**Kick-off: enclosed petrol inverter generator on wheels**

Joiners, market traders and small event crews need mains power where there is none. They drive saws and chargers from the same set, so the supply must stay clean while the engine slows at light load. They roll the set from the van to the work and leave it in the open.

**What it must do**
- Give at least 3 kW continuously at 230 V, 50 Hz, through two CEE 7/3 sockets of 16 A.
- Start at the push of a button, and by hand when that fails.
- Stop in one action that shuts off both fuel and ignition.
- Hold at least 10 L of petrol.
- Stay within the legal noise limit for its power outdoors.

**Limits**
- It stands in a van rack bay 660 mm long, 500 mm wide and 540 mm high, with everything that sticks out.
- Dry mass is at most 46 kg. Two people lift it, fuelled, into the van.
- It rolls over cables and sills, so keep 20 mm clear beneath it while it rolls.
- Parked and running, it stays put on a slope of 1 in 20.
- It rides in the van, where shocks reach 5 g.
- Protection is IP23M. Users will run it in rain.

**Business**
- We plan 20,000 a year.
- Works cost should not pass 400 euros, bought units included.
- We make outdoor power equipment, and we buy engines complete. Tool money is short, so every large tool has to earn its place. The final line is hand assembly with powered screwdrivers.

Please come back with a layout, the main sizes, and an honest list of what still has to be proved.

The designer's answer:

## What the limits turn into

- **Current:** I size for 3.5 kW, which nearly fills one 16 A socket: 3,500 / 230 = 15.2 A.
- **Engine:** at about 85% from shaft to socket, that is 4.1 kW, or 4,100 / 377 = 11 N m at 3,600 rpm. A bought 223 cm³ engine suits; I allow 14 N m.
- **Lifting:** 46 kg and 10 L of petrol make 53.5 kg, or 525 N. Doubled for a jerk, each end sees about 530 N.
- **Van shock:** 5 g puts about 660 N on each of four wheels.
- **Slope:** 1 in 20 pulls with 26 N.
- **Heat:** I expect about 5 kW in the cooling air. At 70 K rise this needs 5,000 / (1.2 × 1,005 × 70) = 0.06 m³/s.

## Where everything sits

| Choice | Taken | Alternative | Why it loses |
|---|---|---|---|
| Case | 3 mm mouldings | Sheet steel box | At the size limits (1.9 m²), 0.8 mm steel weighs 12 kg against 5 kg, and still needs shelves and handle seats welded in |
| Tank | On top | Low, beside the engine | Needs a fuel pump |
| Wheels | Four, set rolls level | Two and a pull handle | The user carries about half of 525 N |
| Generator | Magnets in the flywheel | Separate flywheel and generator | A second rotor to make and balance |
| Cooling | One fan, parts in series | Extra fan for the inverter | Costs more, and can fail unnoticed |
| Controls | One dial | Fuel tap, switch and choke knob | Stopping takes two actions |

Air enters low at the front, passes the inverter's fins, the battery and the tank, and reaches the fan. The fan blows it round the cylinder, through the muffler cover and out at the rear. The coolest air meets the electronics, and the muffler comes last.

The front louvres are 15 mm apart and 11 mm deep. Spray at 60° from vertical sinks 11 / tan 60° = 6.4 mm on its way through. Each front lip therefore hangs 4 mm down: 15 − 4 − 6.4 = 4.6 mm, which is below the next louvre's back edge at 5.2. A lip of 2.6 mm would let spray pass 0.8 mm above that edge. A sixth louvre guards the gap at the top. About 0.007 m² stays open, so the air enters at 0.06 / 0.007 = 8.6 m/s.

Petrol flows by gravity: tank outlet at 311 mm above ground, valve at about 294, carburettor at 247.

## A case that two people can lift

The two side frames are one shape, turned half round, so one large tool makes both. They are screwed to the base and tied together above by two steel bars, which are also the handles.

Each bar is 25.4 × 1.6 mm tube, 344 mm long. Taken as supported only at its ends, 530 N × 344 / 4 over a section modulus of 670 mm³ gives 68 MPa, against 235 for the steel. Eight screws join frames and base. Each takes 1,060 / 8 = 133 N, or 9 MPa on a 3 mm wall. PP yields near 30 MPa, but uneven sharing and the bars' PP seats still have to be worked out.

There is 53 mm of room under the bars. Seats 30 mm lower would leave 23 mm, tight for thick gloves, and a poor grip can drop the set.

The tank lies on shelves in the frames, between sponge pads. Foam liners 10 mm thick sit inside both side covers.

## Power from the flywheel

A steel cup, screwed to a hub on the crankshaft's taper, carries a ring with 20 magnets, which turns round a fixed stator of 30 teeth with a 0.8 mm gap. The ring is also the flywheel rim and the starter gear: 90 teeth against 15, so 6 to 1. At 3,600 rpm it gives 10 × 60 = 600 Hz.

This is rectified and boosted to a 380 V link, above the 325 V peak of a 230 V sine. Four transistors rated at 36 A then form the 50 Hz output. The board lies potted in a finned aluminium case behind the front grille. Its link capacitors, output filter and control parts aren't in the model yet, and must be drawn in.

## One dial for off, on and choke

The dial has three places, 55° apart. Its shaft turns the fuel valve, and its cam presses the stop switch at off. Toward choke, the cam lifts a lever by 6 mm. Arms of 12 and 36 mm turn this into 18 mm of cable. A choke that swings 70° on a 14 mm arm needs 2 × 14 × sin 35° = 16 mm.

## Rolling and parking

The wheels are 100 mm across on 12.7 mm axles. Each front wheel has a brake: a sprung 9.5 mm bolt enters the wheel and overlaps its spokes by 14 mm. On uneven ground one front wheel may carry almost nothing, so a single brake could fail to hold. If the two together carry half the weight, 26 N needs a friction of 26 / 262 = 0.1, even when one of them carries it all. The right brake's bracket is the left one's blank, bent the other way. The axles don't steer; to turn sharply, the user lifts one end.

## Keeping the muffler away from the petrol

The muffler stands in its own steel cover, through which the engine's cooling air passes. A sponge ring, squeezed from 12 to 8 mm, seals the cover to the rear grille. A 6 mm heat mat lies on the cover, 15 mm below the tank floor.

## Pieces and processes

At 20,000 a year, moulds and dies pay. Cost decides the repeats: frame, handle bar, muffler shell, exhaust pipe and inverter bracket each serve twice from one design.

| Pieces | Material | Process and what it asks |
|---|---|---|
| Frames, top cover, bezel, intake grille, doors, wheel hubs | PP | Injection moulding; even walls, draft |
| Base | PP-GF30 | Injection moulding; slides for cross holes |
| Side covers, knob, knob insert | ASA, which stands sunlight | Injection moulding |
| Rear grille, fan, fan cover, dial housing | PA6-GF30, for heat and stiffness | Injection moulding |
| Dial cam; choke lever | Acetal; PA6 | Injection moulding |
| Tyres, brake tip | TPE | Moulding; tyres straight onto the hubs |
| Tank | HDPE | Blow moulding; round corners |
| Filler collar | NBR | Pressed and cured |
| Panel plate, brackets, strap, baffle, stay | Steel DC01 | Stamping, bending; holes clear of bends |
| Fascia | Stainless 430 | Stamping |
| Heat shield, back plate, shrouds | Galvanised DX51D | Stamping, bending |
| Rotor cup, muffler shells, muffler cover | Steel DC01 | Deep drawing; generous radii |
| Exhaust flange | S235 | Stamping |
| Handle bars, axles, exhaust pipes, brake lever | S235 | Cut from stock |
| Brake bolt | 11SMnPb30 | Turning |
| Rotor hub | C45 | Turning, broaching |
| Ring gear | 16MnCr5 | Hobbing, case hardening |
| Springs | Stainless 304 | Coiling |
| Inverter case | A380 | Die casting, tapping |
| Inverter board | FR4 | Etching, soldering |
| Liners, sponge pads; thermal pad | Foam; silicone | Steel-rule die |

## Bought in

The engine comes with carburettor, ignition and starter motor. Also bought are the stator, magnets, recoil starter, battery, sockets, fuses, meter, switches, USB outlet, fuel valve, cables and fasteners.

## Order of assembly

1. Build the power unit: stator, rotor, fan cover, recoil starter, heat shield, muffler, shrouds, muffler cover.
2. Fit brakes, mounts, battery strap, fuse block and inverter to the base; lower the power unit in.
3. Add the left frame, slide in the tank, then add top cover, bars and right frame.
4. Push the axles through and fit the wheels.
5. Fit grilles and bezel, then the wired panel.
6. Close the side covers, slide in the battery, and fit doors, starter grip, filler collar and cap.

## Check against the brief

| Target | Verdict |
|---|---|
| 3 kW, 230 V, 50 Hz | To be tested once the inverter's missing parts are drawn in, also for a clean supply at low engine speed. The transistors' 36 A is for a 25 °C case; the sine peaks at 15.2 × √2 = 21.5 A, so their hot rating must be checked. The power stage is unproven and its firmware unwritten |
| Two 16 A CEE 7/3 sockets | Met |
| Button and hand start | To be tested; starter motor and a 1.2 m rope are fitted |
| One action stops fuel and ignition | Met, by the dial's off position |
| 10 L | Met, about 11 L to the brim |
| Noise | To be tested |
| 660 × 500 × 540 mm | Met: 593 × 448 × 511, over brake tips, fenders and handle seats |
| 46 kg dry | Met at 41 kg, with estimated masses for bought units; the missing inverter parts must fit in the 5 kg left |
| 20 mm clear while rolling | Met, 27 mm under the brakes' gates. With the brakes set, their tips hang to about 15 mm |
| Slope of 1 in 20 | To be tested with the engine running, on uneven ground too; the two brakes need a friction of 0.1. If a bolt first lands on a spoke, the set can roll π × 100 / 6 = 52 mm before the next spoke stops it. It should stay put. Closer spokes would only shorten this roll, so the brief must allow what is left, or the brakes must grip the wheels by friction |
| Shocks of 5 g | To be tested, once axle seats, tank shelves and engine mounts are worked out |
| IP23M | Not met: the top cover has butt seams. They must lap, and how the laps pass the handle seats and go together has to be worked out; then it can be tested. In still air the front louvres stop spray up to 60° from vertical; the 8.6 m/s intake may carry drops in, so the M asks for a test with the engine running. The rocker is a sealed type; the push buttons must become so. The rear slots are flat; the muffler cover catches what enters there, and drains through an 8 mm hole above another in the base |
| 20,000 a year | Not shown. Moulds and dies suit it, but one tool must give 40,000 frames; cycle and line times are still to be worked out |
| 400 euros | Not costed. Quotes for pieces, bought units and tools must come before release. Repeated parts and one fan serve it; second brake and seals add to it |

Other weak spots:
- Tank floor, battery and magnets need a heat run, including the soak after stopping.
- Overload protection is electronic with a reset button; there is no breaker. One set gives 15.2 A, less than a socket's 16, but this limit must be proved with one socket taking it all. There are no parallel jacks: with a second set on them, one socket could pass about 30 A, and each would need its own 16 A breaker.
- Some mouldings keep sharp inside corners, which need radii before tools are cut.

The model that follows still lacks the lapped seams, sealed push buttons and the rest of the inverter's parts. They hold up its release: without the first two people could be hurt, and without the last it can't give mains power.

design.py (build123d, millimetres) builds the pieces and their assembly, and ends with product, the parts list, where each made piece names the folder of its shop programs. Part 1 of 4:

FILE: design.py
"""Enclosed petrol inverter generator, 3.5 kW, 230 V 50 Hz."""
from functools import cache
from math import acos, asin, cos, degrees, pi, radians, sin, tan

from build123d import *


# Case
HALF_L = 285  # half the length
WALL, GAP, BLEND = 3, 0.3, 6
SEAM_X, CHEEK_X, FLANK_X, SKIRT_X = 144, 152, 184, 186
SILL_Z, BEZEL_Z, TOP_Z, POST_Z, DECK_Z = 31, 165.5, 417, 510.5, 477
SHOULDER = [(SEAM_X, BEZEL_Z), (SEAM_X + 2.5, 159.5), (175.5, 142), (175.5, SILL_Z)]
BULGE = [(145, 10, 100), (178, 49, 100), (145, 10, 378), (178, 49, 362), (145, 22, 426), (178, 59, 402)]  # x, depth, z
BROW = [(151.5, 6.8, 378.5), (181, 46, 363), (181, 56, 402), (148, 19, 426), (140, 6.3, 378), (140, 45.5, 362), (140, 56.5, 402.5), (140, 19, 426.5)]
SKIRT = [(138, 6.5, 37), (180, 8, 37.5), (180, 8, 137), (138, 6.5, 163)]
FENDER = [(165, 12, 103), (179, 10, 103.5), (179, 10, 135), (150, 20, 145), (165, 40, 158), (210, 42, 124), (218, 42, 109), (217, 40, 105),
          (165, 84, 146), (216, 84, 108), (215, 86, 104), (165, 140, 100)]
POST_X, POST_R, POCKET_Z, POCKET_DEPTH = 107, 38, 420, 92
BAR_D, BAR_WALL, BAR_Y, BAR_Z, BAR_X = 25.4, 1.6, HALF_L - 35, 486, 172
STUB_D, STUB_X = 40, 183
COVER_Y, COVER_Z, CROWN_Y, CROWN_Z, CROWN = HALF_L - 50, (160, 403), HALF_L - 92, (176, 368), 26
COVER_SCREWS = [(y, z) for y in (-180, 180) for z in (196, 348)]
WINDOW, DOORWAY, DOOR = (-155, 95, 178, 315), (-129, 76, 68, 148), (-148, 95, 63, 156)  # service openings; the low one is for oil and battery
CLIP_REACH = 6.3
DOOR_SCREWS = [(DOORWAY[0] - CLIP_REACH, 110), (DOORWAY[1] + CLIP_REACH, 110)]
BEZEL_SCREWS, GRILLE_SCREW = [(131.5, 403), (131.5, 176.5)], (159.5, 52)
END_SCREWS = [(s * x, z) for x, z in [*BEZEL_SCREWS, GRILLE_SCREW] for s in (-1, 1)]
WELL_D, WELL_DEPTH, CLIP_T = 12.5, 6, 0.6
PILOT, SMALL_PILOT = 4, 2.4  # mouths of the holes for 4.8 and 2.9 tapping screws
TAB_DEPTH = WELL_DEPTH + WALL + CLIP_T
BEZEL_DEPTH, GRILLE_DEPTH, FUNNEL_DEPTH = 6, 9, 16
LOUVRE_Z, RIB_X = [*range(70, 131, 15), 143.5], [43.5 * i for i in range(-3, 4)]
NOTCH, NOTCH_RIM = (-141.5, -103.5, 49), 2
# Base and running gear
BASE_X, BASE_Y, BASE_Z, BASE_SKIRT_Z = SKIRT_X - WALL, HALF_L - 21, 62, 38
UNDER_Z, LIP_Y, TAIL_Y = BASE_Z - WALL, BASE_Y + 7.5, BASE_Y + 14
BASE_SCREW_Y, BASE_SCREW_Z, RIB_Y, SLOT_PLAY = (-170, -60, 60, 170), 57, 198, 2
OIL_DRAIN, SPILL_DRAIN, HOOD_DRAIN = (-85, 72), (-168, -150), (55, 150)
WHEEL_R, RIM_R, TYRE_X, TYRE_W = 50, 45, 193, 22
AXLE_D, AXLE_Y, AXLE_X = 12.7, HALF_L - 62, 221
HUB_X, HUB_L, PIN_X, PIN_D, PIN_L = SKIRT_X + 0.5, 26, 217, 3, 22  # spring pin
BOLT_D, BOLT_Y, BOLT_Z, BOLT_X, BOLT_L = 9.525, 40 - HALF_L, 44, -190, 148  # brake bolt
LEVER_D, LEVER_PITCH, LEVER_X, LEVER_L, TIP_L = 6.35, 1.27, -113, 64, 32  # 1/4-20 UNC
BRAKE_STROKE, BRAKE_DROP, BRAKE_HOOK, BRAKE_EARS, BRAKE_T = 18, 23, 3, (-168, -66), 1.52
BRAKE_SCREWS = [(x, BOLT_Y - 9) for x in (-156, -80, 80, 156)]  # left bracket, right bracket
# Control panel, about its middle
PANEL_Z, PANEL_DEPTH, FASCIA_T, PLATE_T = 291.5, 14, 0.46, 1.21
PANEL_T = FASCIA_T + PLATE_T
PLATE, FASCIA = (127.5, 105, 11), (124.5, 102, 15)  # half width, half height, corner
PANEL_SCREWS = [(x, y) for x in (-115, 115) for y in (-96, 96)]
SOCKETS, SOCKET_PITCH = [(-91.5, -17.5), (-27, -17.5)], 38
SOCKET_SCREWS = [(x + i * SOCKET_PITCH / 2, y + j * SOCKET_PITCH / 2) for x, y in SOCKETS for i in (-1, 1) for j in (-1, 1)]
LID_HINGE = (0, 31.5, 8)
METER, METER_SIZE, METER_PITCH = (-58.5, 63.5), (74, 47), 84
METER_SCREWS = [(METER[0] + s * METER_PITCH / 2, METER[1]) for s in (-1, 1)]
LAMPS, MODE_KEY = [(-22 + 17.5 * i, -14.5) for i in range(3)], (27.5, -14.5)
RESET, ROCKER, START, USB = (6, 69.5), (41, 69.5), (88.5, 69.5), (25.5, 16.5)
EARTH = (60.5, -36.5)
# Dial
DIAL, DIAL_TILT, DIAL_STEP, KNOB_R, KNOB_H = (89.5, 2.5), 5, 55, 29, 24
SHAFT_D, SHAFT_FLAT, SHAFT_Z = 8, 3, 15
CAM_R, CAM_LIFT, CAM_Z, WORKS_DEPTH, WORKS_T = 12, 6, -3.4, 6.7, 2.5
BALL_D, BALL_ANGLE, NOTCH_DEPTH, DETENT_END = 6, 45, 0.8, 30
SWITCH_ANGLE, SWITCH_R = 290, 19.5
CHOKE_ARMS, EYE_D, PIVOT_D, CHOKE_END = (12, 36), 8, 4, 36  # the lever's arms to cam and cable; the walls behind spring and ferrule
CHOKE_LEAN = degrees(asin(CAM_LIFT / 2 / CHOKE_ARMS[0]))
PIVOT = (-CAM_R - EYE_D / 2 - CAM_LIFT / 2, CHOKE_ARMS[0] * cos(radians(CHOKE_LEAN)))
WIRE_Y, WIRE_D, NIPPLE_D, FERRULE_T, FERRULE_L = sum(CHOKE_ARMS) * cos(radians(CHOKE_LEAN)), 1.2, 4, 1, 11
WORKS_SCREW_R, WORKS_SCREW_ANGLES, VALVE_PITCH, VALVE_Z = 22.5, (0, 120, 235), 34, -17
# Power unit, about the crankshaft at the crankcase's front face (z forward)
CRANK, CYLINDER_ANGLE, CASE_L, CASE_W = (-55, -30, 170), 25, 130, 78
MOUNTS, MOUNT_H, FOOT_T = [(x, y) for x in (-152, 48) for y in (-5, 80)], 20, 8
NOSE_D, NOSE_TAPER, HUB_Z, HUB_D, FLANGE_D, FLANGE_T = 23, 1 / 5, (22, 58), 34, 64, 8  # crankshaft taper 1:5
KEY_W, KEY_Z, KEYWAY_R = 4, 38, 12.4  # Woodruff key, DIN 6888 4 x 6.5
CUP_R, CUP_T, CUP_Z, CUP_BEND, VENT_R, VENT_D = 75, 2.66, (36, 52), 8, 45, 20
CUP_TOP = CUP_Z[1] + CUP_T
MODULE, RING_TEETH, PINION_TEETH, BACKLASH, STARTER_ANGLE, PINION_Z, PINION_THROW = 2, 90, 15, 0.25, 118, (-4, 5), 13
RING_Z, RING_BORE, RING_SEAT, RING_D, RING_FILLET = (8, 18, 42), 145, 2 * CUP_R + 0.2, 166, 1
TRIGGER_R, TRIGGER_D, PICKUP_ANGLE = 81, 7, 250
POLES, MAGNET_T, CORE_Z, AIR_GAP, TEETH, TOOTH_W = 20, 4, (10, 35), 0.8, 30, 7.5
STATOR_BOLT_R, ROTOR_BOLT_R, FAN_SCREW_R, FAN_R, BLADE_H = 29, 25, 43, 86, 22
ROTOR_BOLTS, ROTOR_BOLT_D = 6, 8
COWL_H, COWL_EARS, EAR_H, BACK_T, LEAD_ANGLE, LEAD_WAY = 88, [(136, 84), (120, 215), (121, 317)], 4, 1.21, -28, (17, 5.5)  # ears: radius, angle
RECOIL_SCREW_R, RECOIL_Z, GRIP, GUIDE_H, ROPE_PULL = 80, 98, (-135, 240), 9, 1200
THROAT_H, SHROUD_H, SHROUD_U, SHROUD_T, PLUG_H, CARB_H = 143, (61, 205), 60, 0.91, 170, 182  # h along the cylinder, u across it
SHROUD_SCREWS = [(0, 78), (-35, 188), (35, 188)]
PORT, PORT_Y, PORT_PITCH, PIPE_D, PIPE_WALL, PIPE_L, PIPE_FLANGE_T = (88, 237), 85, 52, 25.4, 1.2, 70, 4.76
GASKET_T, GASKET_FREE = 0.5, 0.6  # bolted down, and as embossed
MUFFLER, MUFFLER_SIZE, MUFFLER_DEPTH, MUFFLER_T, MUFFLER_RIM = (24, 184, 210), (200, 150), 40, 1.21, 12
PIPE_AT = (PORT[0] - MUFFLER[0], PORT[1] - MUFFLER[2])
REAR_Y = CRANK[1] + CASE_L
STAY_BOLT, STAY_T, SHIELD_BOLTS, SHIELD_T, SHIELD_SIZE = (-30, 128), 2.28, [(-45, 225), (135, 212)], 1.52, (288, 218)
HOOD_SIZE, HOOD_DEPTH, HOOD_R, HOOD_T, HOOD_SCREWS = (254, 204), 148, 55, 0.76, [(-112, 170), (-112, 235), (160, 163), (160, 257)]
HOOD_Y, VENT, VENT_CORNER, SEAL_T, SEAL_SQUEEZE = REAR_Y + SHIELD_T, (176, 140), 25, 12, 4
# Tank, inverter and battery
TANK_X, TANK_Y, TANK_Z, TANK_WALL, HUMP, TANK_PARTING = 172, 180, (333, 410), 3, (132, 157, 450), 362
SUMP, SUMP_Z, BEAD_Y = (20, -140), 321, (-75, 0, 75)
CUSHION, CUSHION_SLOT, CUSHION_GAP = (46, 23, 10), (29, 5), 9  # sponge pads, their slot for a rib, and the gap that they fill
SIDE_PAD_Y, END_PAD, ROOF_PAD_X, DOOR_PAD = 110, (128, TANK_Y + 9.5), 90, (-55, 101.5)
FILLER_D, FILLER_BORE, BOWL_D, BOWL_Z, BOWL_HOLE, BOWL_DRAIN = 54, 46, 120, 457, 72, (0, -45.5)
INVERTER, TRAY, TRAY_H, FIN_H, FIN_PITCH = (0, -229, 153), (133, 83), 20, 20, 11
BOARD, BOARD_T, BOARD_Z, POTTING_Z = (125, 75), 1.6, 10, 17.5
BOARD_SCREWS = [(-119, -24), (-119, 69), (-56, -8), (-4, 62), (119, 69), (119, -26), (119, -69)]
DIODE_X, BOOST_X, BRIDGE_X, TRANSISTOR_X, LEG_Y, PACKAGE_SCREW_Y, PAD_T, PAD_MARGIN = -112, -92, -60, (-16, 4, 54, 74), -45, -65, 0.5, 5
BRIDGE_LEGS, TRANSISTOR_LEGS, LEG_HOLE = (5, 7.5), (3, 5.45), 1.6  # count and pitch
PHASE_BLOCK, OUTPUT_BLOCK, BLOCK_PITCH, BLOCK_ROWS = (BRIDGE_X - 7.5, -23), (17.25, 69), 7.5, 14  # first pins of the terminal blocks
PANEL_PLUG, STEPPER_PLUG, PLUG_PITCH = (118, -8), (118, 13), 2.5
EAR_X, EAR_T, ANGLE_T, ANGLE_L, ANGLE_W, ANGLE_HOLE, ANGLE_FEET = 148, 6, 1.9, 90, 24, 13, (22, 78)
BATTERY, BATTERY_SIZE, RAIL_H, STRAP_X, STRAP_T, STRAP_PITCH = (89.6, -51), (65, 150, 94), 7, 118, 1.21, 180  # it lies on its side
FUSES, FUSE_PITCH = (135, 62), 53
# Leads and hoses
CABLE_BEND, HOSE_BEND, CHOKE_BEND = 3.5, 5, 7.5  # radius of the centre line, in diameters
HOSE_D, HOSE_CLIP_W, CARB_BARB_R = 9, 6, 27
DRAIN_D, DRAIN_Z, ELBOW_D, ELBOW_BORE, ELBOW_LEG = 8, 434, 12, 7, 19

CUT, KEEP, APART = Mode.SUBTRACT, Mode.INTERSECT, Mode.PRIVATE
X, Y, Z = Vector(1, 0, 0), Vector(0, 1, 0), Vector(0, 0, 1)
level, side, front = Plane.XY.offset, Plane.YZ.offset, lambda y: Plane.XZ.offset(-y)


def polar(r, angle):
    return r * cos(radians(angle)), r * sin(radians(angle))


def rect(x0, x1, y0, y1):
    return [(x0, y0), (x1, y0), (x1, y1), (x0, y1)]


def about(w, h, at=(0, 0)):
    return rect(at[0] - w / 2, at[0] + w / 2, at[1] - h / 2, at[1] + h / 2)


def on_cylinder(h, u):
    """A place along and across the cylinder, about the crankshaft."""
    c, s = polar(1, CYLINDER_ANGLE)
    return h * c - u * s, h * s + u * c


def both(half):
    """An outline from its right half, which runs upward."""
    return half + [(-p[0], *p[1:]) for p in reversed(half)]


def octagon(w, h, c):
    return both([(w - c, -h), (w, c - h), (w, h - c), (w - c, h)])


def ends(y, z=0):
    return Locations((0, -y, z), (0, y, z))


def outline(plane, points, r=0, inset=0):
    """A polygon with round corners; a third number in a point is that corner's own radius."""
    with BuildSketch() as s:
        Polygon(*[p[:2] for p in points], align=None)
        for p in points:
            if radius := p[2] if len(p) > 2 else r:
                fillet(s.vertices().sort_by_distance((*p[:2], 0))[0], radius)
        if inset:
            offset(amount=-inset, kind=Kind.INTERSECTION)
    face = s.face()
    return plane * (face if face.normal_at().Z > 0 else -face)


def pad(plane, points, height, r=0, draft=0, mode=Mode.ADD, inset=0, edge=0):
    """An outline extruded from a plane; it narrows by the draft, and edge rounds its far rim."""
    face = outline(Plane.XY, points, r, inset)
    solid = Solid.extrude_taper(face, Z * abs(height), draft) if draft else Solid.extrude(face, Z * abs(height))
    if edge:
        solid = solid.fillet(edge, solid.faces().sort_by(Axis.Z)[-1].edges())
    add(plane * (solid if height > 0 else solid.mirror(Plane.XY)), mode=mode)


def peg(at, way, d, length, draft=0, mode=Mode.ADD, edge=0):
    """A round boss or hole from a point; it narrows by the draft, and edge rounds its far rim."""
    solid = Solid.make_cone(d / 2, d / 2 - length * tan(radians(draft)), length) if draft else Solid.make_cylinder(d / 2, length)
    if edge:
        solid = solid.fillet(edge, solid.faces().sort_by(Axis.Z)[-1].edges())
    add(Plane(Vector(at), z_dir=way) * solid, mode=mode)


def boss(z, way):
    """A boss behind a wall, with the pilot hole for a 4.8 tapping screw that enters at z."""
    peg(Z * z + way, way, 9.5, 13, 1)
    peg(Z * z, way, PILOT, 14, 0.6, CUT)


def pad_rib(plane, height):
    """A rib with two crossbars, a little larger than the slot of the sponge pad that is pushed onto it."""
    grow = 2 * abs(height) * tan(radians(0.6))
    pad(plane, about(CUSHION_SLOT[0] + 1 + grow, 2 + grow), height, draft=0.6)
    for u in (-9, 9):
        pad(plane, about(1.6 + grow, CUSHION_SLOT[1] + 1 + grow, (u, 0)), height, draft=0.6)


def holes(places, d, z, depth):
    with Locations(*places):
        peg((0, 0, z), -Z, d, depth, mode=CUT)


def turned(points, r=0, mode=Mode.ADD):
    """A profile of (radius, z) revolved about Z."""
    revolve(outline(Plane.XZ, points, r), Axis.Z, mode=mode)


def facets(corners, r, sides=(-1, 1)):
    """A faceted body that stands r outside its corners, from the front (-1) to the rear (1)."""
    hull = ConvexPolyhedron([(x, s * (HALF_L - depth), z) for x, depth, z in corners for s in sides], mode=APART)
    add(offset(hull, r, mode=APART))


def strip(plane, path, t, width):
    """Sheet bent along a centre line, with an inner radius of one thickness."""
    with BuildSketch() as s:
        with BuildLine():
            FilletPolyline(*path, radius=1.5 * t)
        trace(line_width=t)
    add(plane * Solid.extrude(s.face(), Z * width))


def gear(teeth, z0, z1):
    """Involute teeth of 20 degrees, the first toward +x."""
    pitch, pressure = MODULE * teeth / 2, radians(20)

    def half(r):
        roll = acos(min(1, pitch * cos(pressure) / r))
        return degrees((pi * MODULE / 2 - BACKLASH) / (2 * pitch) + tan(pressure) - pressure - tan(roll) + roll)

    with BuildSketch(mode=APART) as tooth:
        with BuildLine():
            left, right = [ThreePointArc([polar(r, s * half(r)) for r in (pitch - 1.3 * MODULE, pitch, pitch + MODULE)]) for s in (-1, 1)]
            Line(left @ 0, right @ 0)
            Line(left @ 1, right @ 1)
        make_face()
    peg((0, 0, z0), Z, 2 * pitch - 2.5 * MODULE, z1 - z0)
    with PolarLocations(0, teeth):
        add(level(z0) * Solid.extrude(tooth.face(), Z * (z1 - z0)))


# ---------------------------------------------------------------- case
def ridge(bottom):
    """Side view of the top cover and of the frame's cheek."""
    return both([(HALF_L, bottom, 0), (HALF_L - 1.5, POST_Z, POST_R), (HALF_L - 62, POST_Z, 40), (HALF_L - 112, DECK_Z, 40)])


@cache
def frame_body(inset):
    with BuildPart() as p:
        pad(side(SEAM_X - 2), ridge(150), CHEEK_X - SEAM_X + 2 - inset, draft=2, inset=inset, edge=4.5 - inset)
        facets(BULGE, BLEND - inset)
        facets(SKIRT, BLEND - inset)
        for s in (-1, 1):
            facets(FENDER, BLEND - inset, [s])
            if not inset:
                facets(BROW, 1, [s])
        pad(side(FLANK_X - 10), rect(*DOOR[:2], DOOR_SCREWS[0][1], DOOR[3]), SKIRT_X - FLANK_X + 10 - inset, 8, inset=inset - 2)  # seat of the door
        with ends(AXLE_Y, WHEEL_R):
            peg((STUB_X + 50, 0, 0), -X, 2 * (WHEEL_R + 6.5 + inset), STUB_X + 50 - SKIRT_X + inset, 2, CUT)
        with ends(BAR_Y, BAR_Z):
            peg((CHEEK_X - 4, 0, 0), X, STUB_D + 1 - 2 * inset, STUB_X - CHEEK_X + 4 - inset, 1.5, edge=4 - inset)
            peg((STUB_X + 1, 0, 0), -X, 17 + 2 * inset, STUB_X - BAR_X - 2 + inset, 2, CUT)
    return p.part


FRAME_SEAM = [(0, 0), (SHOULDER[3][0] + GAP, 0), *[(x + GAP, z + GAP) for x, z in SHOULDER[2::-1]], (SEAM_X + GAP, 540), (0, 540)]


def make_side_frame():
    with BuildPart() as p:
        add(frame_body(0))
        add(frame_body(WALL), mode=CUT)
        pad(front(HALF_L + 5), FRAME_SEAM, 2 * HALF_L + 10, mode=CUT)
        pad(side(FLANK_X + 1), rect(*WINDOW), -6, 25, mode=CUT)
        pad(side(SKIRT_X + 1), rect(*DOORWAY), -5, 4, mode=CUT)
        for y, z in DOOR_SCREWS:
            peg((SKIRT_X, y, z), -X, 6, WALL + 1, mode=CUT)
        peg((FLANK_X, -GRIP[0], GRIP[1]), -X, 12.4, WALL, mode=CUT)  # for the rope guide
        # tabs for the U-nuts of bezel and grilles
        for (x, z), root in zip([*BEZEL_SCREWS, GRILLE_SCREW], (CHEEK_X - 0.5, CHEEK_X - 0.5, SKIRT_X - 1.5)):
            with ends(HALF_L - TAB_DEPTH - WALL / 2, z):
                pad(side(root), about(WALL + 2 * (root - x) * tan(radians(0.6)), 15), x - 6 - root, draft=0.6)
                peg((x, -2, 0), Y, 6, 4, mode=CUT)
        # ribs in the stubs centre the handle bars
        with ends(BAR_Y, BAR_Z):
            with Locations(*[Rot(60 * i, 0, 0) for i in range(6)]):
                for inner, end in ((10.5, BAR_X + 1), (BAR_D / 2, CHEEK_X - 2)):
                    pad(side(STUB_X - 2.5), rect(inner, 18.8, -1.3, 1.3), end - STUB_X + 2.5, draft=0.6)
            peg((BAR_X - 1, 0, 0), X, 8.5, 6, mode=CUT)
        # shelf for the tank, with gussets, end stops and the ribs for its pads
        pad(side(FLANK_X - 1), about(2 * END_PAD[1] + 2, 3, (0, TANK_Z[0] - 1.5)), -48, draft=0.6)
        stop = END_PAD[0] + CUSHION[2] - FLANK_X + 1
        for s in (-1, 1):
            with Locations((0, s * END_PAD[1], TANK_PARTING)):
                pad(side(FLANK_X - 1), rect(-1.8, 1.8, -33, 19), stop, draft=0.6)
                pad(side(FLANK_X - 1), about(14, 2.6, (s * 7, 0)), stop, draft=0.6)
                pad_rib(side(FLANK_X - 1).rotated((90, 0, 0)), stop - CUSHION[2] - 2)
        with ends(SIDE_PAD_Y, TANK_PARTING):
            pad_rib(side(FLANK_X - 1), -6)
        with Locations(*[(0, y, TANK_Z[0] - 8) for y in range(-150, 151, 75)]):
            pad(side(FLANK_X - 1), about(2.4, 13), -30, draft=0.6)
        with Locations(*[(FLANK_X, y, z) for y, z in COVER_SCREWS]):
            peg((-1, 0, 0), -X, 10, 12, 1)
            peg((0, 0, 0), -X, PILOT, 14, 0.6, CUT)
        # slots for axles, screws and brake bolt take up the shrinkage against the base
        slots = [(s * AXLE_Y, WHEEL_R, AXLE_D + 0.3) for s in (-1, 1)] + [(y, BASE_SCREW_Z, 5.6) for y in BASE_SCREW_Y] + [(s * BOLT_Y, BOLT_Z, BOLT_D + 1.5) for s in (-1, 1)]
        with BuildSketch(side(BASE_X - 1)):
            for y, z, d in slots:
                with Locations((y, z)):
                    SlotOverall(d + 2 * SLOT_PLAY, d)
        extrude(amount=5, mode=CUT)
    return p.part

def make_side_cover(starter=False):
    """x along the case, y up, z outward. The starter cover has an open well round the grip."""
    rim = rect(-COVER_Y, COVER_Y, *COVER_Z)
    with BuildPart() as p:
        loft([outline(level(WALL), rim, 30), outline(level(CROWN), rect(-CROWN_Y, CROWN_Y, *CROWN_Z), 22)])
        fillet(p.faces().sort_by(Axis.Z)[-1].edges(), 8)
        pad(level(0), rim, WALL, 30)
        loft([outline(level(0), rect(1.5 - COVER_Y, COVER_Y - 1.5, COVER_Z[0] + 2, COVER_Z[1] - 1.5), 29),
              outline(level(CROWN - WALL), rect(1 - CROWN_Y, CROWN_Y - 1, CROWN_Z[0] + 2, CROWN_Z[1] - 1), 20)], mode=CUT)
        with Locations(*COVER_SCREWS):
            peg((0, 0, CROWN - 1), -Z, WELL_D + 6, CROWN - 1, 2)
            peg((0, 0, CROWN), -Z, WELL_D + 1, CROWN - WALL, 2, CUT)
        holes(COVER_SCREWS, 6.5, WALL, WALL)
        if starter:
            with Locations((-GRIP[0], GRIP[1])):
                pad(level(CROWN - 1), about(66, 106), 1 - CROWN, 18, 8)
                pad(level(CROWN), about(60, 100), -CROWN, 15, 8, CUT)
    return p.part


LINER, LINER_T = rect(*WINDOW[:2], 190, 356), 10


def make_foam_liner():
    with BuildPart() as p:
        pad(level(0), LINER, LINER_T, 10)
    return p.part


@cache
def top_body(inset):
    with BuildPart() as p:
        pad(side(-SEAM_X), ridge(TOP_Z - 2 * inset), 2 * SEAM_X, inset=inset)
        pad(level(TOP_Z), about(2 * SEAM_X, 3 * HALF_L), 100, 0, 0.6, KEEP, inset)
        skin = Shell(p.faces())
        with ends(HALF_L):
            pad(level(POST_Z + 1), about(2 * POST_X + 2, 2 * POCKET_DEPTH + 8), POCKET_Z - POST_Z - 1 - inset, 10, 2, CUT, -inset, 5 + inset)
        if not inset:
            fillet([e for e in p.edges(Select.LAST) if abs(e.center().X) < POST_X + 1 and skin.distance_to(e @ 0.5) < 0.01 and e.center().Z > POCKET_Z - 1], 2.5)
        peg((0, 0, DECK_Z + 3.5), -Z, BOWL_D + 2 * inset, DECK_Z + 3.5 - BOWL_Z + inset, 20, CUT, 3 + inset)  # filler bowl
    return p.part


def make_top_cover():
    with BuildPart() as p:
        add(top_body(0))
        add(top_body(WALL), mode=CUT)
        peg((0, 0, BOWL_Z), -Z, BOWL_HOLE, WALL + 1, mode=CUT)
        peg((*BOWL_DRAIN, BOWL_Z - 1), -Z, 7.6, 12, 1)  # spigot for the drain elbow
        peg((*BOWL_DRAIN, BOWL_Z), -Z, 4.8, 13, 0.6, CUT)
        with Locations((-ROOF_PAD_X, 0), (ROOF_PAD_X, 0)):  # ribs for the pads on the tank
            seat = HUMP[2] + CUSHION_GAP - DECK_Z + 1
            pad_rib(level(DECK_Z - 1).rotated((0, 0, 90)), seat - 4)
            pad(level(DECK_Z - 1), about(20, 2.2), seat, draft=0.6)
        with ends(BAR_Y, BAR_Z):
            peg((-SEAM_X - 1, 0, 0), X, BAR_D + 0.5, 2 * SEAM_X + 2, mode=CUT)
    return p.part


def make_handle_bar():
    with BuildPart() as p:
        peg((-BAR_X, 0, 0), X, BAR_D, 2 * BAR_X)
        peg((-BAR_X, 0, 0), X, BAR_D - 2 * BAR_WALL, 2 * BAR_X, mode=CUT)
    return p.part


def tray(points, depth):
    """An end cover: x across, y up, its face at z = 0 and its rim behind."""
    pad(level(-depth), points, depth, 1, 2, edge=0.8)
    pad(level(-depth), points, depth - WALL, 0, 2, CUT, WALL - 0.5)


def wells(places):
    with Locations(*places):
        peg((0, 0, -1), -Z, WELL_D + 4.5, WELL_DEPTH + WALL - 1, 2)
        peg((0, 0, 0), -Z, WELL_D, WELL_DEPTH, 2, CUT)
        peg((0, 0, 0), -Z, 5.8, WELL_DEPTH + WALL, mode=CUT)


def make_service_door():
    with BuildPart() as p:
        tray(rect(*DOOR), TAB_DEPTH)
        wells(DOOR_SCREWS)
        with Locations(DOOR_PAD):
            pad_rib(level(-1), -6)
    return p.part


def funnel(mouth, floor, depth, grow=0, top=0):
    return loft([outline(level(top), mouth, 10, -grow), outline(level(-depth), floor, 6, -grow)], mode=APART)


def make_bezel():
    mouth = both([(119.5, PANEL_Z - 113), (134.5, PANEL_Z - 98), (134.5, PANEL_Z + 92), (111.5, PANEL_Z + 115)])
    floor = [(x, y + PANEL_Z) for x, y in octagon(PLATE[0] + 1.5, PLATE[1] + 1.5, PLATE[2] + 1)]
    seat = PANEL_DEPTH + PANEL_T
    with BuildPart() as p:
        tray(rect(-SEAM_X, SEAM_X, BEZEL_Z + GAP, TOP_Z - GAP), BEZEL_DEPTH)
        add(funnel(mouth, floor, seat + WALL, WALL - 0.5, -1))
        wells(END_SCREWS[:4])
        add(funnel(mouth, floor, seat), mode=CUT)
        with Locations((0, PANEL_Z)):
            pad(level(-seat), octagon(PLATE[0] - 6.5, PLATE[1] - 5, 22), -WALL, 4, mode=CUT)
            with Locations(*PANEL_SCREWS):
                boss(-seat, -Z)
    return p.part


GRILLE_EDGE = [(-NOTCH[1], SILL_Z + 4), (-NOTCH[1], NOTCH[2]), (-NOTCH[0], NOTCH[2]), (-NOTCH[0], SILL_Z + 4), *SHOULDER[::-1]]  # with the notch for a brake lever


def make_intake_grille():
    mouth = both([(131, 55.5), (161, 67), (165, 137.5), (132, 154.5)])
    floor = both([(128, 62), (145, 70), (146, 133), (128, 142)])
    crest = [(50, -4), (50, -20), (150, -20), (150, -12), (128, -1, 10), (76, -1, 10)]
    louvres, ribs = [(0, z) for z in LOUVRE_Z], [(x, LOUVRE_Z[2]) for x in RIB_X]
    with BuildPart() as bars:
        with Locations(*louvres):
            pad(side(-SKIRT_X), [(-4, -5), (-4.2, -FUNNEL_DEPTH), (5.2, -FUNNEL_DEPTH), (0, -5)], 2 * SKIRT_X)
        with Locations(*ribs):
            pad(level(-FUNNEL_DEPTH), about(8.4, 120), FUNNEL_DEPTH, draft=5)
        pad(side(-SKIRT_X), crest, 2 * SKIRT_X, mode=KEEP)
        add(funnel(mouth, floor, FUNNEL_DEPTH, 1), mode=KEEP)
    with BuildPart() as p:
        tray(both(GRILLE_EDGE), GRILLE_DEPTH)
        add(funnel(mouth, floor, FUNNEL_DEPTH, WALL + 0.5, -1))
        wells(END_SCREWS[4:])
        pad(level(-GRILLE_DEPTH), rect(-110, 110, BEZEL_Z - 2, BEZEL_Z + 6), GRILLE_DEPTH - BEZEL_DEPTH - GAP)  # tongue
        add(funnel(mouth, floor, FUNNEL_DEPTH), mode=CUT)
        pad(level(0), mouth, -1, 10, mode=CUT, inset=-2)
        for x in (NOTCH[0], -NOTCH[1]):
            pad(level(0), rect(x, x + NOTCH[1] - NOTCH[0], SILL_Z, NOTCH[2]), -1.5, 1, mode=CUT, inset=-NOTCH_RIM)
        add(bars.part)
        # louvres and ribs are hollow behind, but for the top louvre, which joins the wall
        with BuildPart(mode=CUT):
            with Locations(*louvres[:-1]):
                pad(level(-FUNNEL_DEPTH), about(2 * RIB_X[-1] + 18, 3.6, (0, 0.4)), 6, draft=10)
            with Locations(*ribs):
                pad(level(-FUNNEL_DEPTH), about(4, 86, (0, 1.5)), 12.5, draft=4)
            pad(side(-SKIRT_X), [(y, z - WALL, *r) for y, z, *r in crest], 2 * SKIRT_X, mode=KEEP)
    return p.part


TAIL = (MUFFLER[0] - PIPE_AT[0], PORT[1])


def make_rear_grille():
    """Its collar bears on the muffler cover's seal, so the slots let out only the cooling air."""
    x, z = -MUFFLER[0], MUFFLER[2]
    collar = HOOD_Y + HOOD_DEPTH + SEAL_T - SEAL_SQUEEZE - HALF_L + 1
    with BuildPart() as p:
        tray(both([*SHOULDER[::-1], (SEAM_X, TOP_Z - GAP)]), BEZEL_DEPTH)
        wells(END_SCREWS)
        pad(level(-1), about(*VENT, (x, z)), collar, VENT_CORNER, 0.8, inset=-8.5)
        pad(level(-1 + collar), about(*VENT, (x, z)), 1 - WALL - collar, VENT_CORNER, 0.8, CUT, -6.2)
        with Locations((-10, 225), (110, 225)):
            pad(level(-1), about(2.2, 280), -10, draft=1)
        holes([(-TAIL[0], TAIL[1])], PIPE_D + 22, 0, WALL)
        for x0, x1 in ((-106, -62), (-58, -14), (-6, 58)):
            with Locations(*[(0, row) for row in range(z - 63, z + 64, 14) if x1 < 0 or abs(row - TAIL[1]) > 32]):
                pad(level(0), rect(x0, x1, -4.5, 4.5), -WALL, mode=CUT)
    return p.part


# ---------------------------------------------------------------- base, wheels and brake
ANGLE_SCREWS = [(INVERTER[0] + s * EAR_X, INVERTER[1] + EAR_T - WALL + y) for s in (-1, 1) for y in ANGLE_FEET]
STRAP_SCREWS = [(STRAP_X, BATTERY[1] + s * STRAP_PITCH / 2) for s in (-1, 1)]
FUSE_SCREWS = [(FUSES[0] + s * FUSE_PITCH / 2, FUSES[1]) for s in (-1, 1)]


def make_base():
    drop = BASE_SKIRT_Z - UNDER_Z
    with BuildPart() as p:
        pad(level(BASE_Z), both([(SEAM_X, -BASE_Y), (SEAM_X, -LIP_Y), (BASE_X, -LIP_Y), (BASE_X, LIP_Y), (SEAM_X, LIP_Y), (SEAM_X, TAIL_Y)]), -WALL)
        with PolarLocations(0, 2):
            pad(front(BASE_Y), [(BASE_X, UNDER_Z), (BASE_X - 3.2, UNDER_Z), (BASE_X - 2.8, BASE_SKIRT_Z), (BASE_X, BASE_SKIRT_Z)], 2 * BASE_Y)
            with Locations(*[(0, y) for y in BASE_SCREW_Y]):
                pad(side(BASE_X - 1), [(-4.8, UNDER_Z), (-4.7, BASE_SCREW_Z - 4.6, 4.5), (4.7, BASE_SCREW_Z - 4.6, 4.5), (4.8, UNDER_Z)], -14)
                peg((BASE_X, 0, BASE_SCREW_Z), -X, PILOT - 0.1, 15, 0.6, CUT)
            with ends(AXLE_Y):
                pad(level(UNDER_Z), rect(BASE_X - 13, BASE_X - 1, -14, 14), drop, 0, 0.6)  # box for the axle
                pad(level(BASE_SKIRT_Z), rect(BASE_X - 10.2, BASE_X - 2.8, -11.4, 11.4), -drop, 0, 1.1, CUT)
                peg((BASE_X, 0, WHEEL_R), -X, AXLE_D + 0.5, 14, 0.6, CUT)
        for s in (-1, 1):
            peg((s * BASE_X, BOLT_Y, BOLT_Z), X * -s, BOLT_D + 1, 4, mode=CUT)
        with Locations(*[(0, y) for y in (-RIB_Y, -125, -35, 35, 110, RIB_Y, BASE_Y - 1.5)]):
            pad(level(UNDER_Z), about(2 * BASE_X - 2, 2.4), drop, draft=0.6)
        with Locations(*[(x, 0) for x in (-125, -45, 25, 85)]):
            pad(level(UNDER_Z), about(2.4, 2 * RIB_Y), drop, draft=0.6)
        pad(level(UNDER_Z), rect(BRAKE_EARS[1] + 6, -BRAKE_EARS[1] - 6, 0.3 - BASE_Y, 2.7 - BASE_Y), drop, draft=0.6)
        # the battery slides in on two rails, up to a stop
        with Locations(*[(BATTERY[0], BATTERY[1] + y) for y in (-50, 50)]):
            pad(level(BASE_Z), rect(-1, BASE_X - BATTERY[0] - 2, -1.3, 1.3), RAIL_H, draft=1)
            pad(level(BASE_Z), rect(-12, -1, -1.4, 1.4), RAIL_H + 20, draft=1)
            pad(level(BASE_Z), rect(-2.6, 0.2, -10, 10), RAIL_H + 20, draft=1)
        holes(MOUNTS, 9, BASE_Z, WALL)
        holes([OIL_DRAIN], 40, BASE_Z, WALL)
        holes([SPILL_DRAIN], 10, BASE_Z, WALL)
        holes([HOOD_DRAIN], 12, BASE_Z, WALL)
        with Locations(*ANGLE_SCREWS, *STRAP_SCREWS, *FUSE_SCREWS):
            boss(BASE_Z, -Z)
        with Locations(*BRAKE_SCREWS):
            boss(UNDER_Z, Z)
    return p.part


def make_axle():
    with BuildPart() as p:
        peg((0, 0, -AXLE_X), Z, AXLE_D, 2 * AXLE_X)
        chamfer(p.edges().filter_by(GeomType.CIRCLE), 0.5)
        for s in (-1, 1):
            peg((-AXLE_D, 0, s * PIN_X), X, PIN_D, 2 * AXLE_D, mode=CUT)
    return p.part


TYRE_Z = TYRE_X - HUB_X


def make_wheel_hub():
    """z outward. The brake bolt enters between the spokes."""
    web = HUB_L - WALL
    with BuildPart() as p:
        turned([(AXLE_D / 2 + 0.2, 0), (9.4, 0), (9.8, web), (RIM_R - 3.2, web), (RIM_R - 2.8, TYRE_Z), (RIM_R - 0.2, TYRE_Z),
                (RIM_R, HUB_L), (AXLE_D / 2 + 0.45, HUB_L)])
        with PolarLocations(0, 6):
            pad(level(web + 1), rect(8.5, RIM_R - 1.5, -1.3, 1.3), TYRE_Z - web, draft=1)
    return p.part


def make_tyre():
    top = TYRE_Z + TYRE_W
    with BuildPart() as p:
        turned([(RIM_R - 0.2, TYRE_Z), (WHEEL_R, TYRE_Z, 1.5), (WHEEL_R, top, 3), (RIM_R - 2, top), (RIM_R - 2, HUB_L), (RIM_R, HUB_L)])
        for i in range(4):
            with Locations((0, 0, TYRE_Z + 4.5 + 4 * i)):
                Torus(WHEEL_R + 0.3, 1, mode=CUT)
    return p.part


GATE_X, GATE_Y, GATE_Z, EAR_Z, BRAKE_BACK = (-150, -71), -BASE_Y - 3, 27, 35, BOLT_Y + 10
SLOT = LEVER_D / 2 + 0.2
TRACK_Z, TRACK = BOLT_Z - (BOLT_Y - GATE_Y - BRAKE_T / 2) * tan(radians(BRAKE_DROP)), SLOT / cos(radians(BRAKE_DROP)) + 0.3
# The lever rests in the upper hook, brake off; pushed right and down, it runs left in the track.
GATE = [(LEVER_X + x, z, r) for x, z, r in (
    (BRAKE_HOOK + LEVER_D / 2, TRACK_Z - TRACK, 1), (BRAKE_HOOK + LEVER_D / 2, BOLT_Z + SLOT, 1), (-LEVER_D / 2, BOLT_Z + SLOT, 2), (-LEVER_D / 2, BOLT_Z - SLOT, 1),
    (BRAKE_HOOK - SLOT, BOLT_Z - SLOT, 0.5), (BRAKE_HOOK - SLOT, TRACK_Z + TRACK, 0.5), (-BRAKE_STROKE - LEVER_D / 2, TRACK_Z + TRACK, 1),
    (-BRAKE_STROKE - LEVER_D / 2, TRACK_Z - TRACK, 1))]


def make_brake_bracket():
    t, (x0, x1) = BRAKE_T, BRAKE_EARS
    z = UNDER_Z - t / 2
    with BuildPart() as p:
        strip(front(BRAKE_BACK), [(x0 - t / 2, EAR_Z), (x0 - t / 2, z), (x1 + t / 2, z), (x1 + t / 2, EAR_Z)], t, BRAKE_BACK - GATE_Y - 4)
        strip(side(GATE_X[0]), [(GATE_Y + 6, z), (GATE_Y + t / 2, z), (GATE_Y + t / 2, GATE_Z)], t, GATE_X[1] - GATE_X[0])
        pad(front(GATE_Y), GATE, -t, mode=CUT)
        peg((x0 - 5, BOLT_Y, BOLT_Z), X, BOLT_D + 0.4, x1 - x0 + 10, mode=CUT)
        for x, y in BRAKE_SCREWS[:2]:
            peg((x, y, UNDER_Z), -Z, 5.5, t, mode=CUT)
    return p.part


def make_right_brake_bracket():
    """The same blank, bent the other way."""
    with BuildPart() as p:
        add(make_brake_bracket().mirror(Plane.YZ))
    return p.part


def make_brake_bolt():
    r = BOLT_D / 2
    with BuildPart() as p:
        turned([(0, 0), (r - 1.5, 0), (r, 1.5), (r, BOLT_L - 1.5), (r - 1.5, BOLT_L), (0, BOLT_L)])
        peg((0, -r - 1, LEVER_X - BOLT_X), Y, LEVER_D, BOLT_D + 2, mode=CUT)
    return p.part


def make_brake_lever():
    with BuildPart() as p:
        peg((0, 0, 0), Z, LEVER_D, LEVER_L)
    return p.part


def make_brake_tip():
    with BuildPart() as p:
        turned([(LEVER_D / 2 - 0.05, 0), (4.6, 0), (6, TIP_L, 5), (0, TIP_L), (0, TIP_L - 3), (LEVER_D / 2 - 0.05, TIP_L - 3)])
    return p.part


def make_spring(outer, wire, length):
    with BuildPart() as p:
        turned(rect(outer / 2 - wire, outer / 2, 0, length))
    return p.part


BRAKE_SPRING = (12.5, 1, BRAKE_EARS[1] - LEVER_X - LEVER_D / 2 - 2)  # outside, wire, fitted length
CHOKE_SPRING = (5.8, 0.7, CHOKE_END - CAM_R - EYE_D)
BALL_R = CAM_R + BALL_D / 2 - NOTCH_DEPTH
DETENT_SPRING = (5.8, 0.7, DETENT_END - BALL_R - 2.05)

# ---------------------------------------------------------------- control panel
WORKS_SCREWS = [(DIAL[0] + x, DIAL[1] + y) for x, y in (polar(WORKS_SCREW_R, a + DIAL_TILT) for a in WORKS_SCREW_ANGLES)]
PANEL_HOLES = [(SOCKETS, 45), ([RESET], 12.2), ([START], 16.2), ([USB], 20.2), ([EARTH], 6.4), ([DIAL], SHAFT_D + 0.4), (METER_SCREWS + WORKS_SCREWS, 3.4)]
PLATE_WINDOWS, FASCIA_WINDOWS = ([about(METER_SIZE[0] + 0.6, METER_SIZE[1] + 0.6, METER), about(13, h, ROCKER)] for h in (19.2, 20.4))
COLLAR_H, TICK, TICK_R = 1.3, (6, 1.2), 36
TICK_ANGLES = [180 + DIAL_TILT - i * DIAL_STEP for i in range(3)]


def panel_openings(windows):
    for places, d in PANEL_HOLES:
        holes(places, d, 0, PLATE_T)
    for window in windows:
        pad(level(1), window, -5, 1, mode=CUT)


def make_panel_plate():
    with BuildPart() as p:
        pad(level(0), octagon(*PLATE), -PLATE_T, 5)
        panel_openings(PLATE_WINDOWS)
        holes(PANEL_SCREWS, 5.5, 0, PLATE_T)
        with Locations(*SOCKET_SCREWS):
            peg((0, 0, -PLATE_T), -Z, 4 + PLATE_T, COLLAR_H)
        holes(SOCKET_SCREWS, 4, 0, PLATE_T + COLLAR_H)  # M4
    return p.part


def make_fascia():
    with BuildPart() as p:
        pad(level(0), octagon(*FASCIA), -FASCIA_T, 3)
        panel_openings(FASCIA_WINDOWS)
        holes(PANEL_SCREWS, 13, 0, FASCIA_T)
        holes(SOCKET_SCREWS, 4.5, 0, FASCIA_T)
        with Locations(*[Pos(DIAL) * Rot(0, 0, angle) for angle in TICK_ANGLES]):
            pad(level(0), about(*TICK, (TICK_R, 0)), -0.2, mode=CUT)
    return p.part


INSERT = [(-24.5, -3.5), (24.5, -4.8), (24.5, 4.8), (-24.5, 3.5)]
CATCH_Z, KNOB_WEB = 14, SHAFT_Z - PANEL_T

def make_dial_knob():
    """The pointer lies toward -x."""
    bar = [(-KNOB_R + 0.5, -6.3), (KNOB_R - 0.5, -8.4), (KNOB_R - 0.5, 8.4), (-KNOB_R + 0.5, 6.3)]
    with BuildPart() as p:
        turned([(0, 1), (KNOB_R, 1), (KNOB_R - 0.4, 9, 0.8), (26.4, 9, 0.8), (25, 7.4, 1), (0, 6)])
        pad(level(1), bar, KNOB_H - 1, 2.5, 1.5, edge=1.2)
        turned([(0, 1), (26.9, 1), (26.6, 5.3), (0, 4)], mode=CUT)
        pad(level(1), bar, CATCH_Z - 1, 2.5, 1, CUT, 1.9)
        pad(level(CATCH_Z), INSERT, KNOB_H - CATCH_Z - 4, 0, 1, CUT, -0.3)
        pad(level(KNOB_H), INSERT, -2, 0, 0, CUT, -0.15)
        peg((0, 0, KNOB_H - 3), -Z, 12.4, KNOB_H - 4, 0.6)
        peg((0, 0, KNOB_H), -Z, 6.4, KNOB_H - KNOB_WEB - 2.5, 1, CUT)
        with BuildSketch(level(KNOB_WEB)):
            Circle(SHAFT_D / 2 + 0.05)
            Rectangle(2 * SHAFT_FLAT + 0.1, 10, mode=KEEP)
        extrude(amount=-KNOB_WEB, taper=-0.6, mode=CUT)
        peg((0, 0, KNOB_WEB), Z, 3.2, 3, mode=CUT)
        for s in (-1, 1):
            pad(level(KNOB_H - 2), about(2.6, 6, (s * 23.3, 0)), -3, mode=CUT)
    return p.part


def make_knob_insert():
    with BuildPart() as p:
        pad(level(KNOB_H - 2), INSERT, 2.3, 0.8, 3)
        for s in (-1, 1):  # snap legs
            leg = [(23.2, KNOB_H - 2), (23.4, CATCH_Z - 2.5), (24.3, CATCH_Z - 2.5), (25.3, CATCH_Z - 0.6), (25.3, CATCH_Z - 0.1), (24.6, CATCH_Z - 0.1), (24.5, KNOB_H - 2)]
            with BuildPart(mode=APART) as snap:
                pad(front(3), [(s * x, z) for x, z in leg], 6)
                pad(level(KNOB_H - 1), about(60, 5.2), -13, draft=1, mode=KEEP)
            add(snap.part)
    return p.part


STOP_R, STOP_ANGLE, STOP_WIDTH, STEM_D = (6.5, 10.5), 250, 30, 5
CHOKE_FLOOR = (-CHOKE_END - WORKS_T - 1, -5, -6.5, WIRE_Y + 7)


def sector(r0, r1, z0, z1, start, angle, mode=Mode.ADD):
    revolve(outline(Plane.XZ.rotated((0, 0, start)), rect(r0, r1, z0, z1)), Axis.Z, angle, mode=mode)


def make_dial_cam():
    """The ramp works the choke lever, and its crest presses the stop switch at off."""
    high, rear = CAM_R + CAM_LIFT, -WORKS_DEPTH - WORKS_T
    with BuildPart() as p:
        with BuildSketch(level(CAM_Z)):
            with BuildLine():
                CenterArc((0, 0), CAM_R, 330, 272)
                Spline(polar(CAM_R, 242), polar(CAM_R + CAM_LIFT / 2, 265), polar(high, 288), tangents=[polar(1, 322), polar(1, 370)])
                CenterArc((0, 0), high, 288, 10)
                Spline(polar(high, 298), polar(CAM_R, 330), tangents=[polar(1, 403), polar(1, 445)])
            make_face()
            with PolarLocations(CAM_R - NOTCH_DEPTH + 4, 3, BALL_ANGLE, 2 * DIAL_STEP, endpoint=True):
                Circle(4, mode=CUT)
        extrude(amount=1.5, both=True)
        peg((0, 0, CAM_Z + 1.5), Z, 11, -CAM_Z - 1.65)
        peg((0, 0, CAM_Z - 1.5), -Z, 11, WORKS_DEPTH + CAM_Z - 1.65)
        peg((0, 0, rear), Z, SHAFT_D, 3)
        peg((0, 0, -1), Z, SHAFT_D, SHAFT_Z + 1, 0.6)
        for s in (-1, 1):
            pad(front(5), [(s * SHAFT_FLAT, PANEL_T + 0.5), (s * 5, PANEL_T + 0.5), (s * 5, SHAFT_Z), (s * (SHAFT_FLAT - 0.12), SHAFT_Z)], 10, mode=CUT)
        sector(*STOP_R, rear, CAM_Z, STOP_ANGLE, STOP_WIDTH)
        peg((0, 0, SHAFT_Z), -Z, SMALL_PILOT, 12, 0.6, CUT)
        pad(level(rear), about(STEM_D + 0.2, 2.7), 7, 0, 0.6, CUT)
    return p.part


def make_dial_housing():
    floor, back = -WORKS_DEPTH, -WORKS_DEPTH - WORKS_T
    with BuildPart() as p:
        peg((0, 0, floor), -Z, 54, WORKS_T)
        # floor and pivot of the choke lever, and the wall for the cable's ferrule
        pad(level(floor), rect(*CHOKE_FLOOR), -WORKS_T, 1)
        peg((*PIVOT, floor), Z, PIVOT_D, WORKS_DEPTH, 0.6)
        pad(level(floor), rect(-CHOKE_END - WORKS_T, -CHOKE_END, WIRE_Y - 6, WIRE_Y + 6), WORKS_DEPTH, draft=0.6)
        pad(level(0), about(4, 3.3, (-CHOKE_END - 1, WIRE_Y)), CAM_Z - 1.6, draft=1, mode=CUT)
        # channels for the choke spring and the detent ball
        for angle, start, end, width in ((180, CAM_R + CAM_LIFT + EYE_D, CHOKE_END, CHOKE_SPRING[0] + 0.5), (BALL_ANGLE, CAM_R + 0.6, DETENT_END, BALL_D + 0.3)):
            with Locations(Rot(0, 0, angle)):
                pad(level(back), rect(start, end + 2.5, -width / 2 - 2.3, width / 2 + 2.3), -back, draft=0.6)
                pad(level(0), rect(start - 1, end + 0.06, -width / 2 - 0.06, width / 2 + 0.06), floor, draft=0.6, mode=CUT)
        with Locations(Rot(0, 0, SWITCH_ANGLE)):
            pad(level(floor), rect(SWITCH_R, SWITCH_R + 10, -10, 10), -WORKS_T, 2)
            for s in (-1, 1):
                peg((SWITCH_R + 7.5, s * 4.75, floor), Z, 2.3, 5)
        for angle in WORKS_SCREW_ANGLES:
            peg((*polar(WORKS_SCREW_R, angle), floor), Z, 7, WORKS_DEPTH, 1)
            peg((*polar(WORKS_SCREW_R, angle), 0), -Z, SMALL_PILOT, -back, 0.6, CUT)
        for s in (-1, 1):
            peg((0, s * VALVE_PITCH / 2, back), -Z, 7, back - VALVE_Z, 1)
            peg((0, s * VALVE_PITCH / 2, VALVE_Z), Z, SMALL_PILOT, floor - VALVE_Z, 0.6, CUT)
        peg((0, 0, floor), -Z, SHAFT_D + 0.3, WORKS_T, mode=CUT)
        sector(STOP_R[0] - 0.3, STOP_R[1] + 0.3, back, floor, STOP_ANGLE - 2 * DIAL_STEP, STOP_WIDTH + 2 * DIAL_STEP, CUT)
    return p.part


def make_choke_lever():
    """About its pivot: the short arm rides on the cam, and the long arm pulls the cable's nipple."""
    (short, long), floor, top = CHOKE_ARMS, 0.1 - WORKS_DEPTH, -0.2
    with BuildPart() as p:
        pad(level(floor), [(-3, -short), (2.5, -short), (2.5, 0), (1.5, 0), (1.5, long), (-2.5, long), (-7, 10, 6), (-3, 0)], WORKS_T, draft=0.6)
        with Locations((0, -short), (0, 0), (0, long)):
            peg((0, 0, floor), Z, EYE_D, top - floor, 0.6)
        peg((0, 0, floor), Z, PIVOT_D + 0.3, top - floor, 0.6, CUT)
        peg((0, -short, top), -Z, PIVOT_D, top - floor - 2, 1, CUT)
        peg((0, long, top), -Z, NIPPLE_D + 0.25, top - CAM_Z + NIPPLE_D / 2, 0.6, CUT)  # the panel shuts the nipple in
        pad(level(top), [(0, long - 0.8), (0, long + 0.8), (-5, long + 2), (-5, long - 2)], CAM_Z - top - WIRE_D / 2 - 0.1, draft=1, mode=CUT)
    return p.part


# ---------------------------------------------------------------- alternator and cooling
ROTOR_SCREWS = [polar(ROTOR_BOLT_R, 360 * i / ROTOR_BOLTS) for i in range(ROTOR_BOLTS)]


def nose(z):
    """The radius of the crankshaft's taper."""
    return (NOSE_D - (z - HUB_Z[0]) * NOSE_TAPER) / 2


def make_rotor_hub():
    z0, z1 = HUB_Z
    with BuildPart() as p:
        under = CUP_Z[1] - FLANGE_T
        turned([(nose(z0), z0), (HUB_D / 2, z0), (HUB_D / 2, under), (FLANGE_D / 2, under), (FLANGE_D / 2, CUP_Z[1]), (HUB_D / 2, CUP_Z[1]),
                (HUB_D / 2, z1 - 0.5), (HUB_D / 2 - 0.5, z1), (nose(z1), z1)])
        pad(level(z0), rect(0, KEYWAY_R, -KEY_W / 2, KEY_W / 2), z1 - z0, mode=CUT)
        holes(ROTOR_SCREWS, ROTOR_BOLT_D, CUP_Z[1], FLANGE_T)  # M8
    return p.part


def make_ring_gear():
    """Starter gear, flywheel rim and back iron of the magnets; the pocket in its rear face triggers the ignition."""
    z0, z1, z2 = RING_Z
    with BuildPart() as p:
        gear(RING_TEETH, z0, z1)
        turned([(0, z0), (RING_D / 2 + 2, z0), (RING_D / 2 + 2, z1), (RING_D / 2, z1, RING_FILLET), (RING_D / 2, z2), (0, z2)])
        peg((0, 0, z0), Z, RING_BORE, z2 - z0, mode=CUT)
        peg((0, 0, CUP_Z[0]), Z, RING_SEAT, z2 - CUP_Z[0], mode=CUT)
        peg((TRIGGER_R, 0, z0), Z, TRIGGER_D, 4, mode=CUT)
        peg((TRIGGER_R, 0, z0 + 4), Z, TRIGGER_D, 2.1, 59, CUT)
    return p.part


def make_rotor_cup():
    with BuildPart() as p:
        peg((0, 0, CUP_Z[0]), Z, 2 * CUP_R, CUP_TOP - CUP_Z[0], edge=CUP_BEND + CUP_T)
        peg((0, 0, CUP_Z[0]), Z, 2 * (CUP_R - CUP_T), CUP_Z[1] - CUP_Z[0], mode=CUT, edge=CUP_BEND)
        for r, count, start, d in ROTOR_HOLES:
            with PolarLocations(r, count, start):
                peg((0, 0, CUP_Z[1]), Z, d, CUP_T, mode=CUT)
    return p.part


ROTOR_HOLES = [(0, 1, 0, HUB_D + 0.1), (ROTOR_BOLT_R, ROTOR_BOLTS, 0, ROTOR_BOLT_D + 1), (VENT_R, 6, 30, VENT_D), (FAN_SCREW_R, 3, 60, 5)]  # radius, count, angle, diameter; the last are M5


def make_fan():
    """It turns clockwise, and draws on the stator through the cup's windows."""
    with BuildPart() as p:
        turned(rect(36, FAN_R, CUP_TOP, CUP_TOP + WALL))
        with PolarLocations(0, 16):
            pad(level(CUP_TOP + 1), [(57, 0), (73.3, 7.5, 27), (83.6, 17.8), (82, 19.5), (72, 9.5, 25), (56, 2.2)], BLADE_H + 2, draft=0.7)
        for r, count, start, d in ((FAN_SCREW_R, 3, 60, 5.5), (VENT_R, 6, 30, VENT_D)):
            with PolarLocations(r, count, start):
                peg((0, 0, CUP_TOP), Z, d, WALL, mode=CUT)
    return p.part


THROAT = [(*on_cylinder(THROAT_H, s * (SHROUD_U + WALL)), 12) for s in (-1, 1)]
SCROLL = [(-112, 135, 100), (-112, -100, 100), (58, -100, 80), *THROAT]
STARTER = polar(MODULE * (RING_TEETH + PINION_TEETH) / 2, STARTER_ANGLE)
BACK = [(-112, 146, 115), (-112, -100, 30), (88, -100, 8), (104, -82, 8), (108, -47, 10), *THROAT, (30, 146, 10)]
BACK_WINDOW = [on_cylinder(*p) for p in rect(80, THROAT_H - 4, WALL - SHROUD_U, SHROUD_U - WALL)]
BACK_HOLES = [([polar(*ear) for ear in COWL_EARS], 6.6), ([(0, 0)], 130), ([STARTER], 38), ([polar(TRIGGER_R, PICKUP_ANGLE)], 14)]


def make_back_plate():
    """Shuts the scroll behind, so that its air leaves by the window to the cylinder."""
    with BuildPart() as p:
        pad(level(0), BACK, BACK_T)
        pad(level(0), BACK_WINDOW, BACK_T, 8, mode=CUT)
        for places, d in BACK_HOLES:
            holes(places, d, BACK_T, BACK_T)
    return p.part
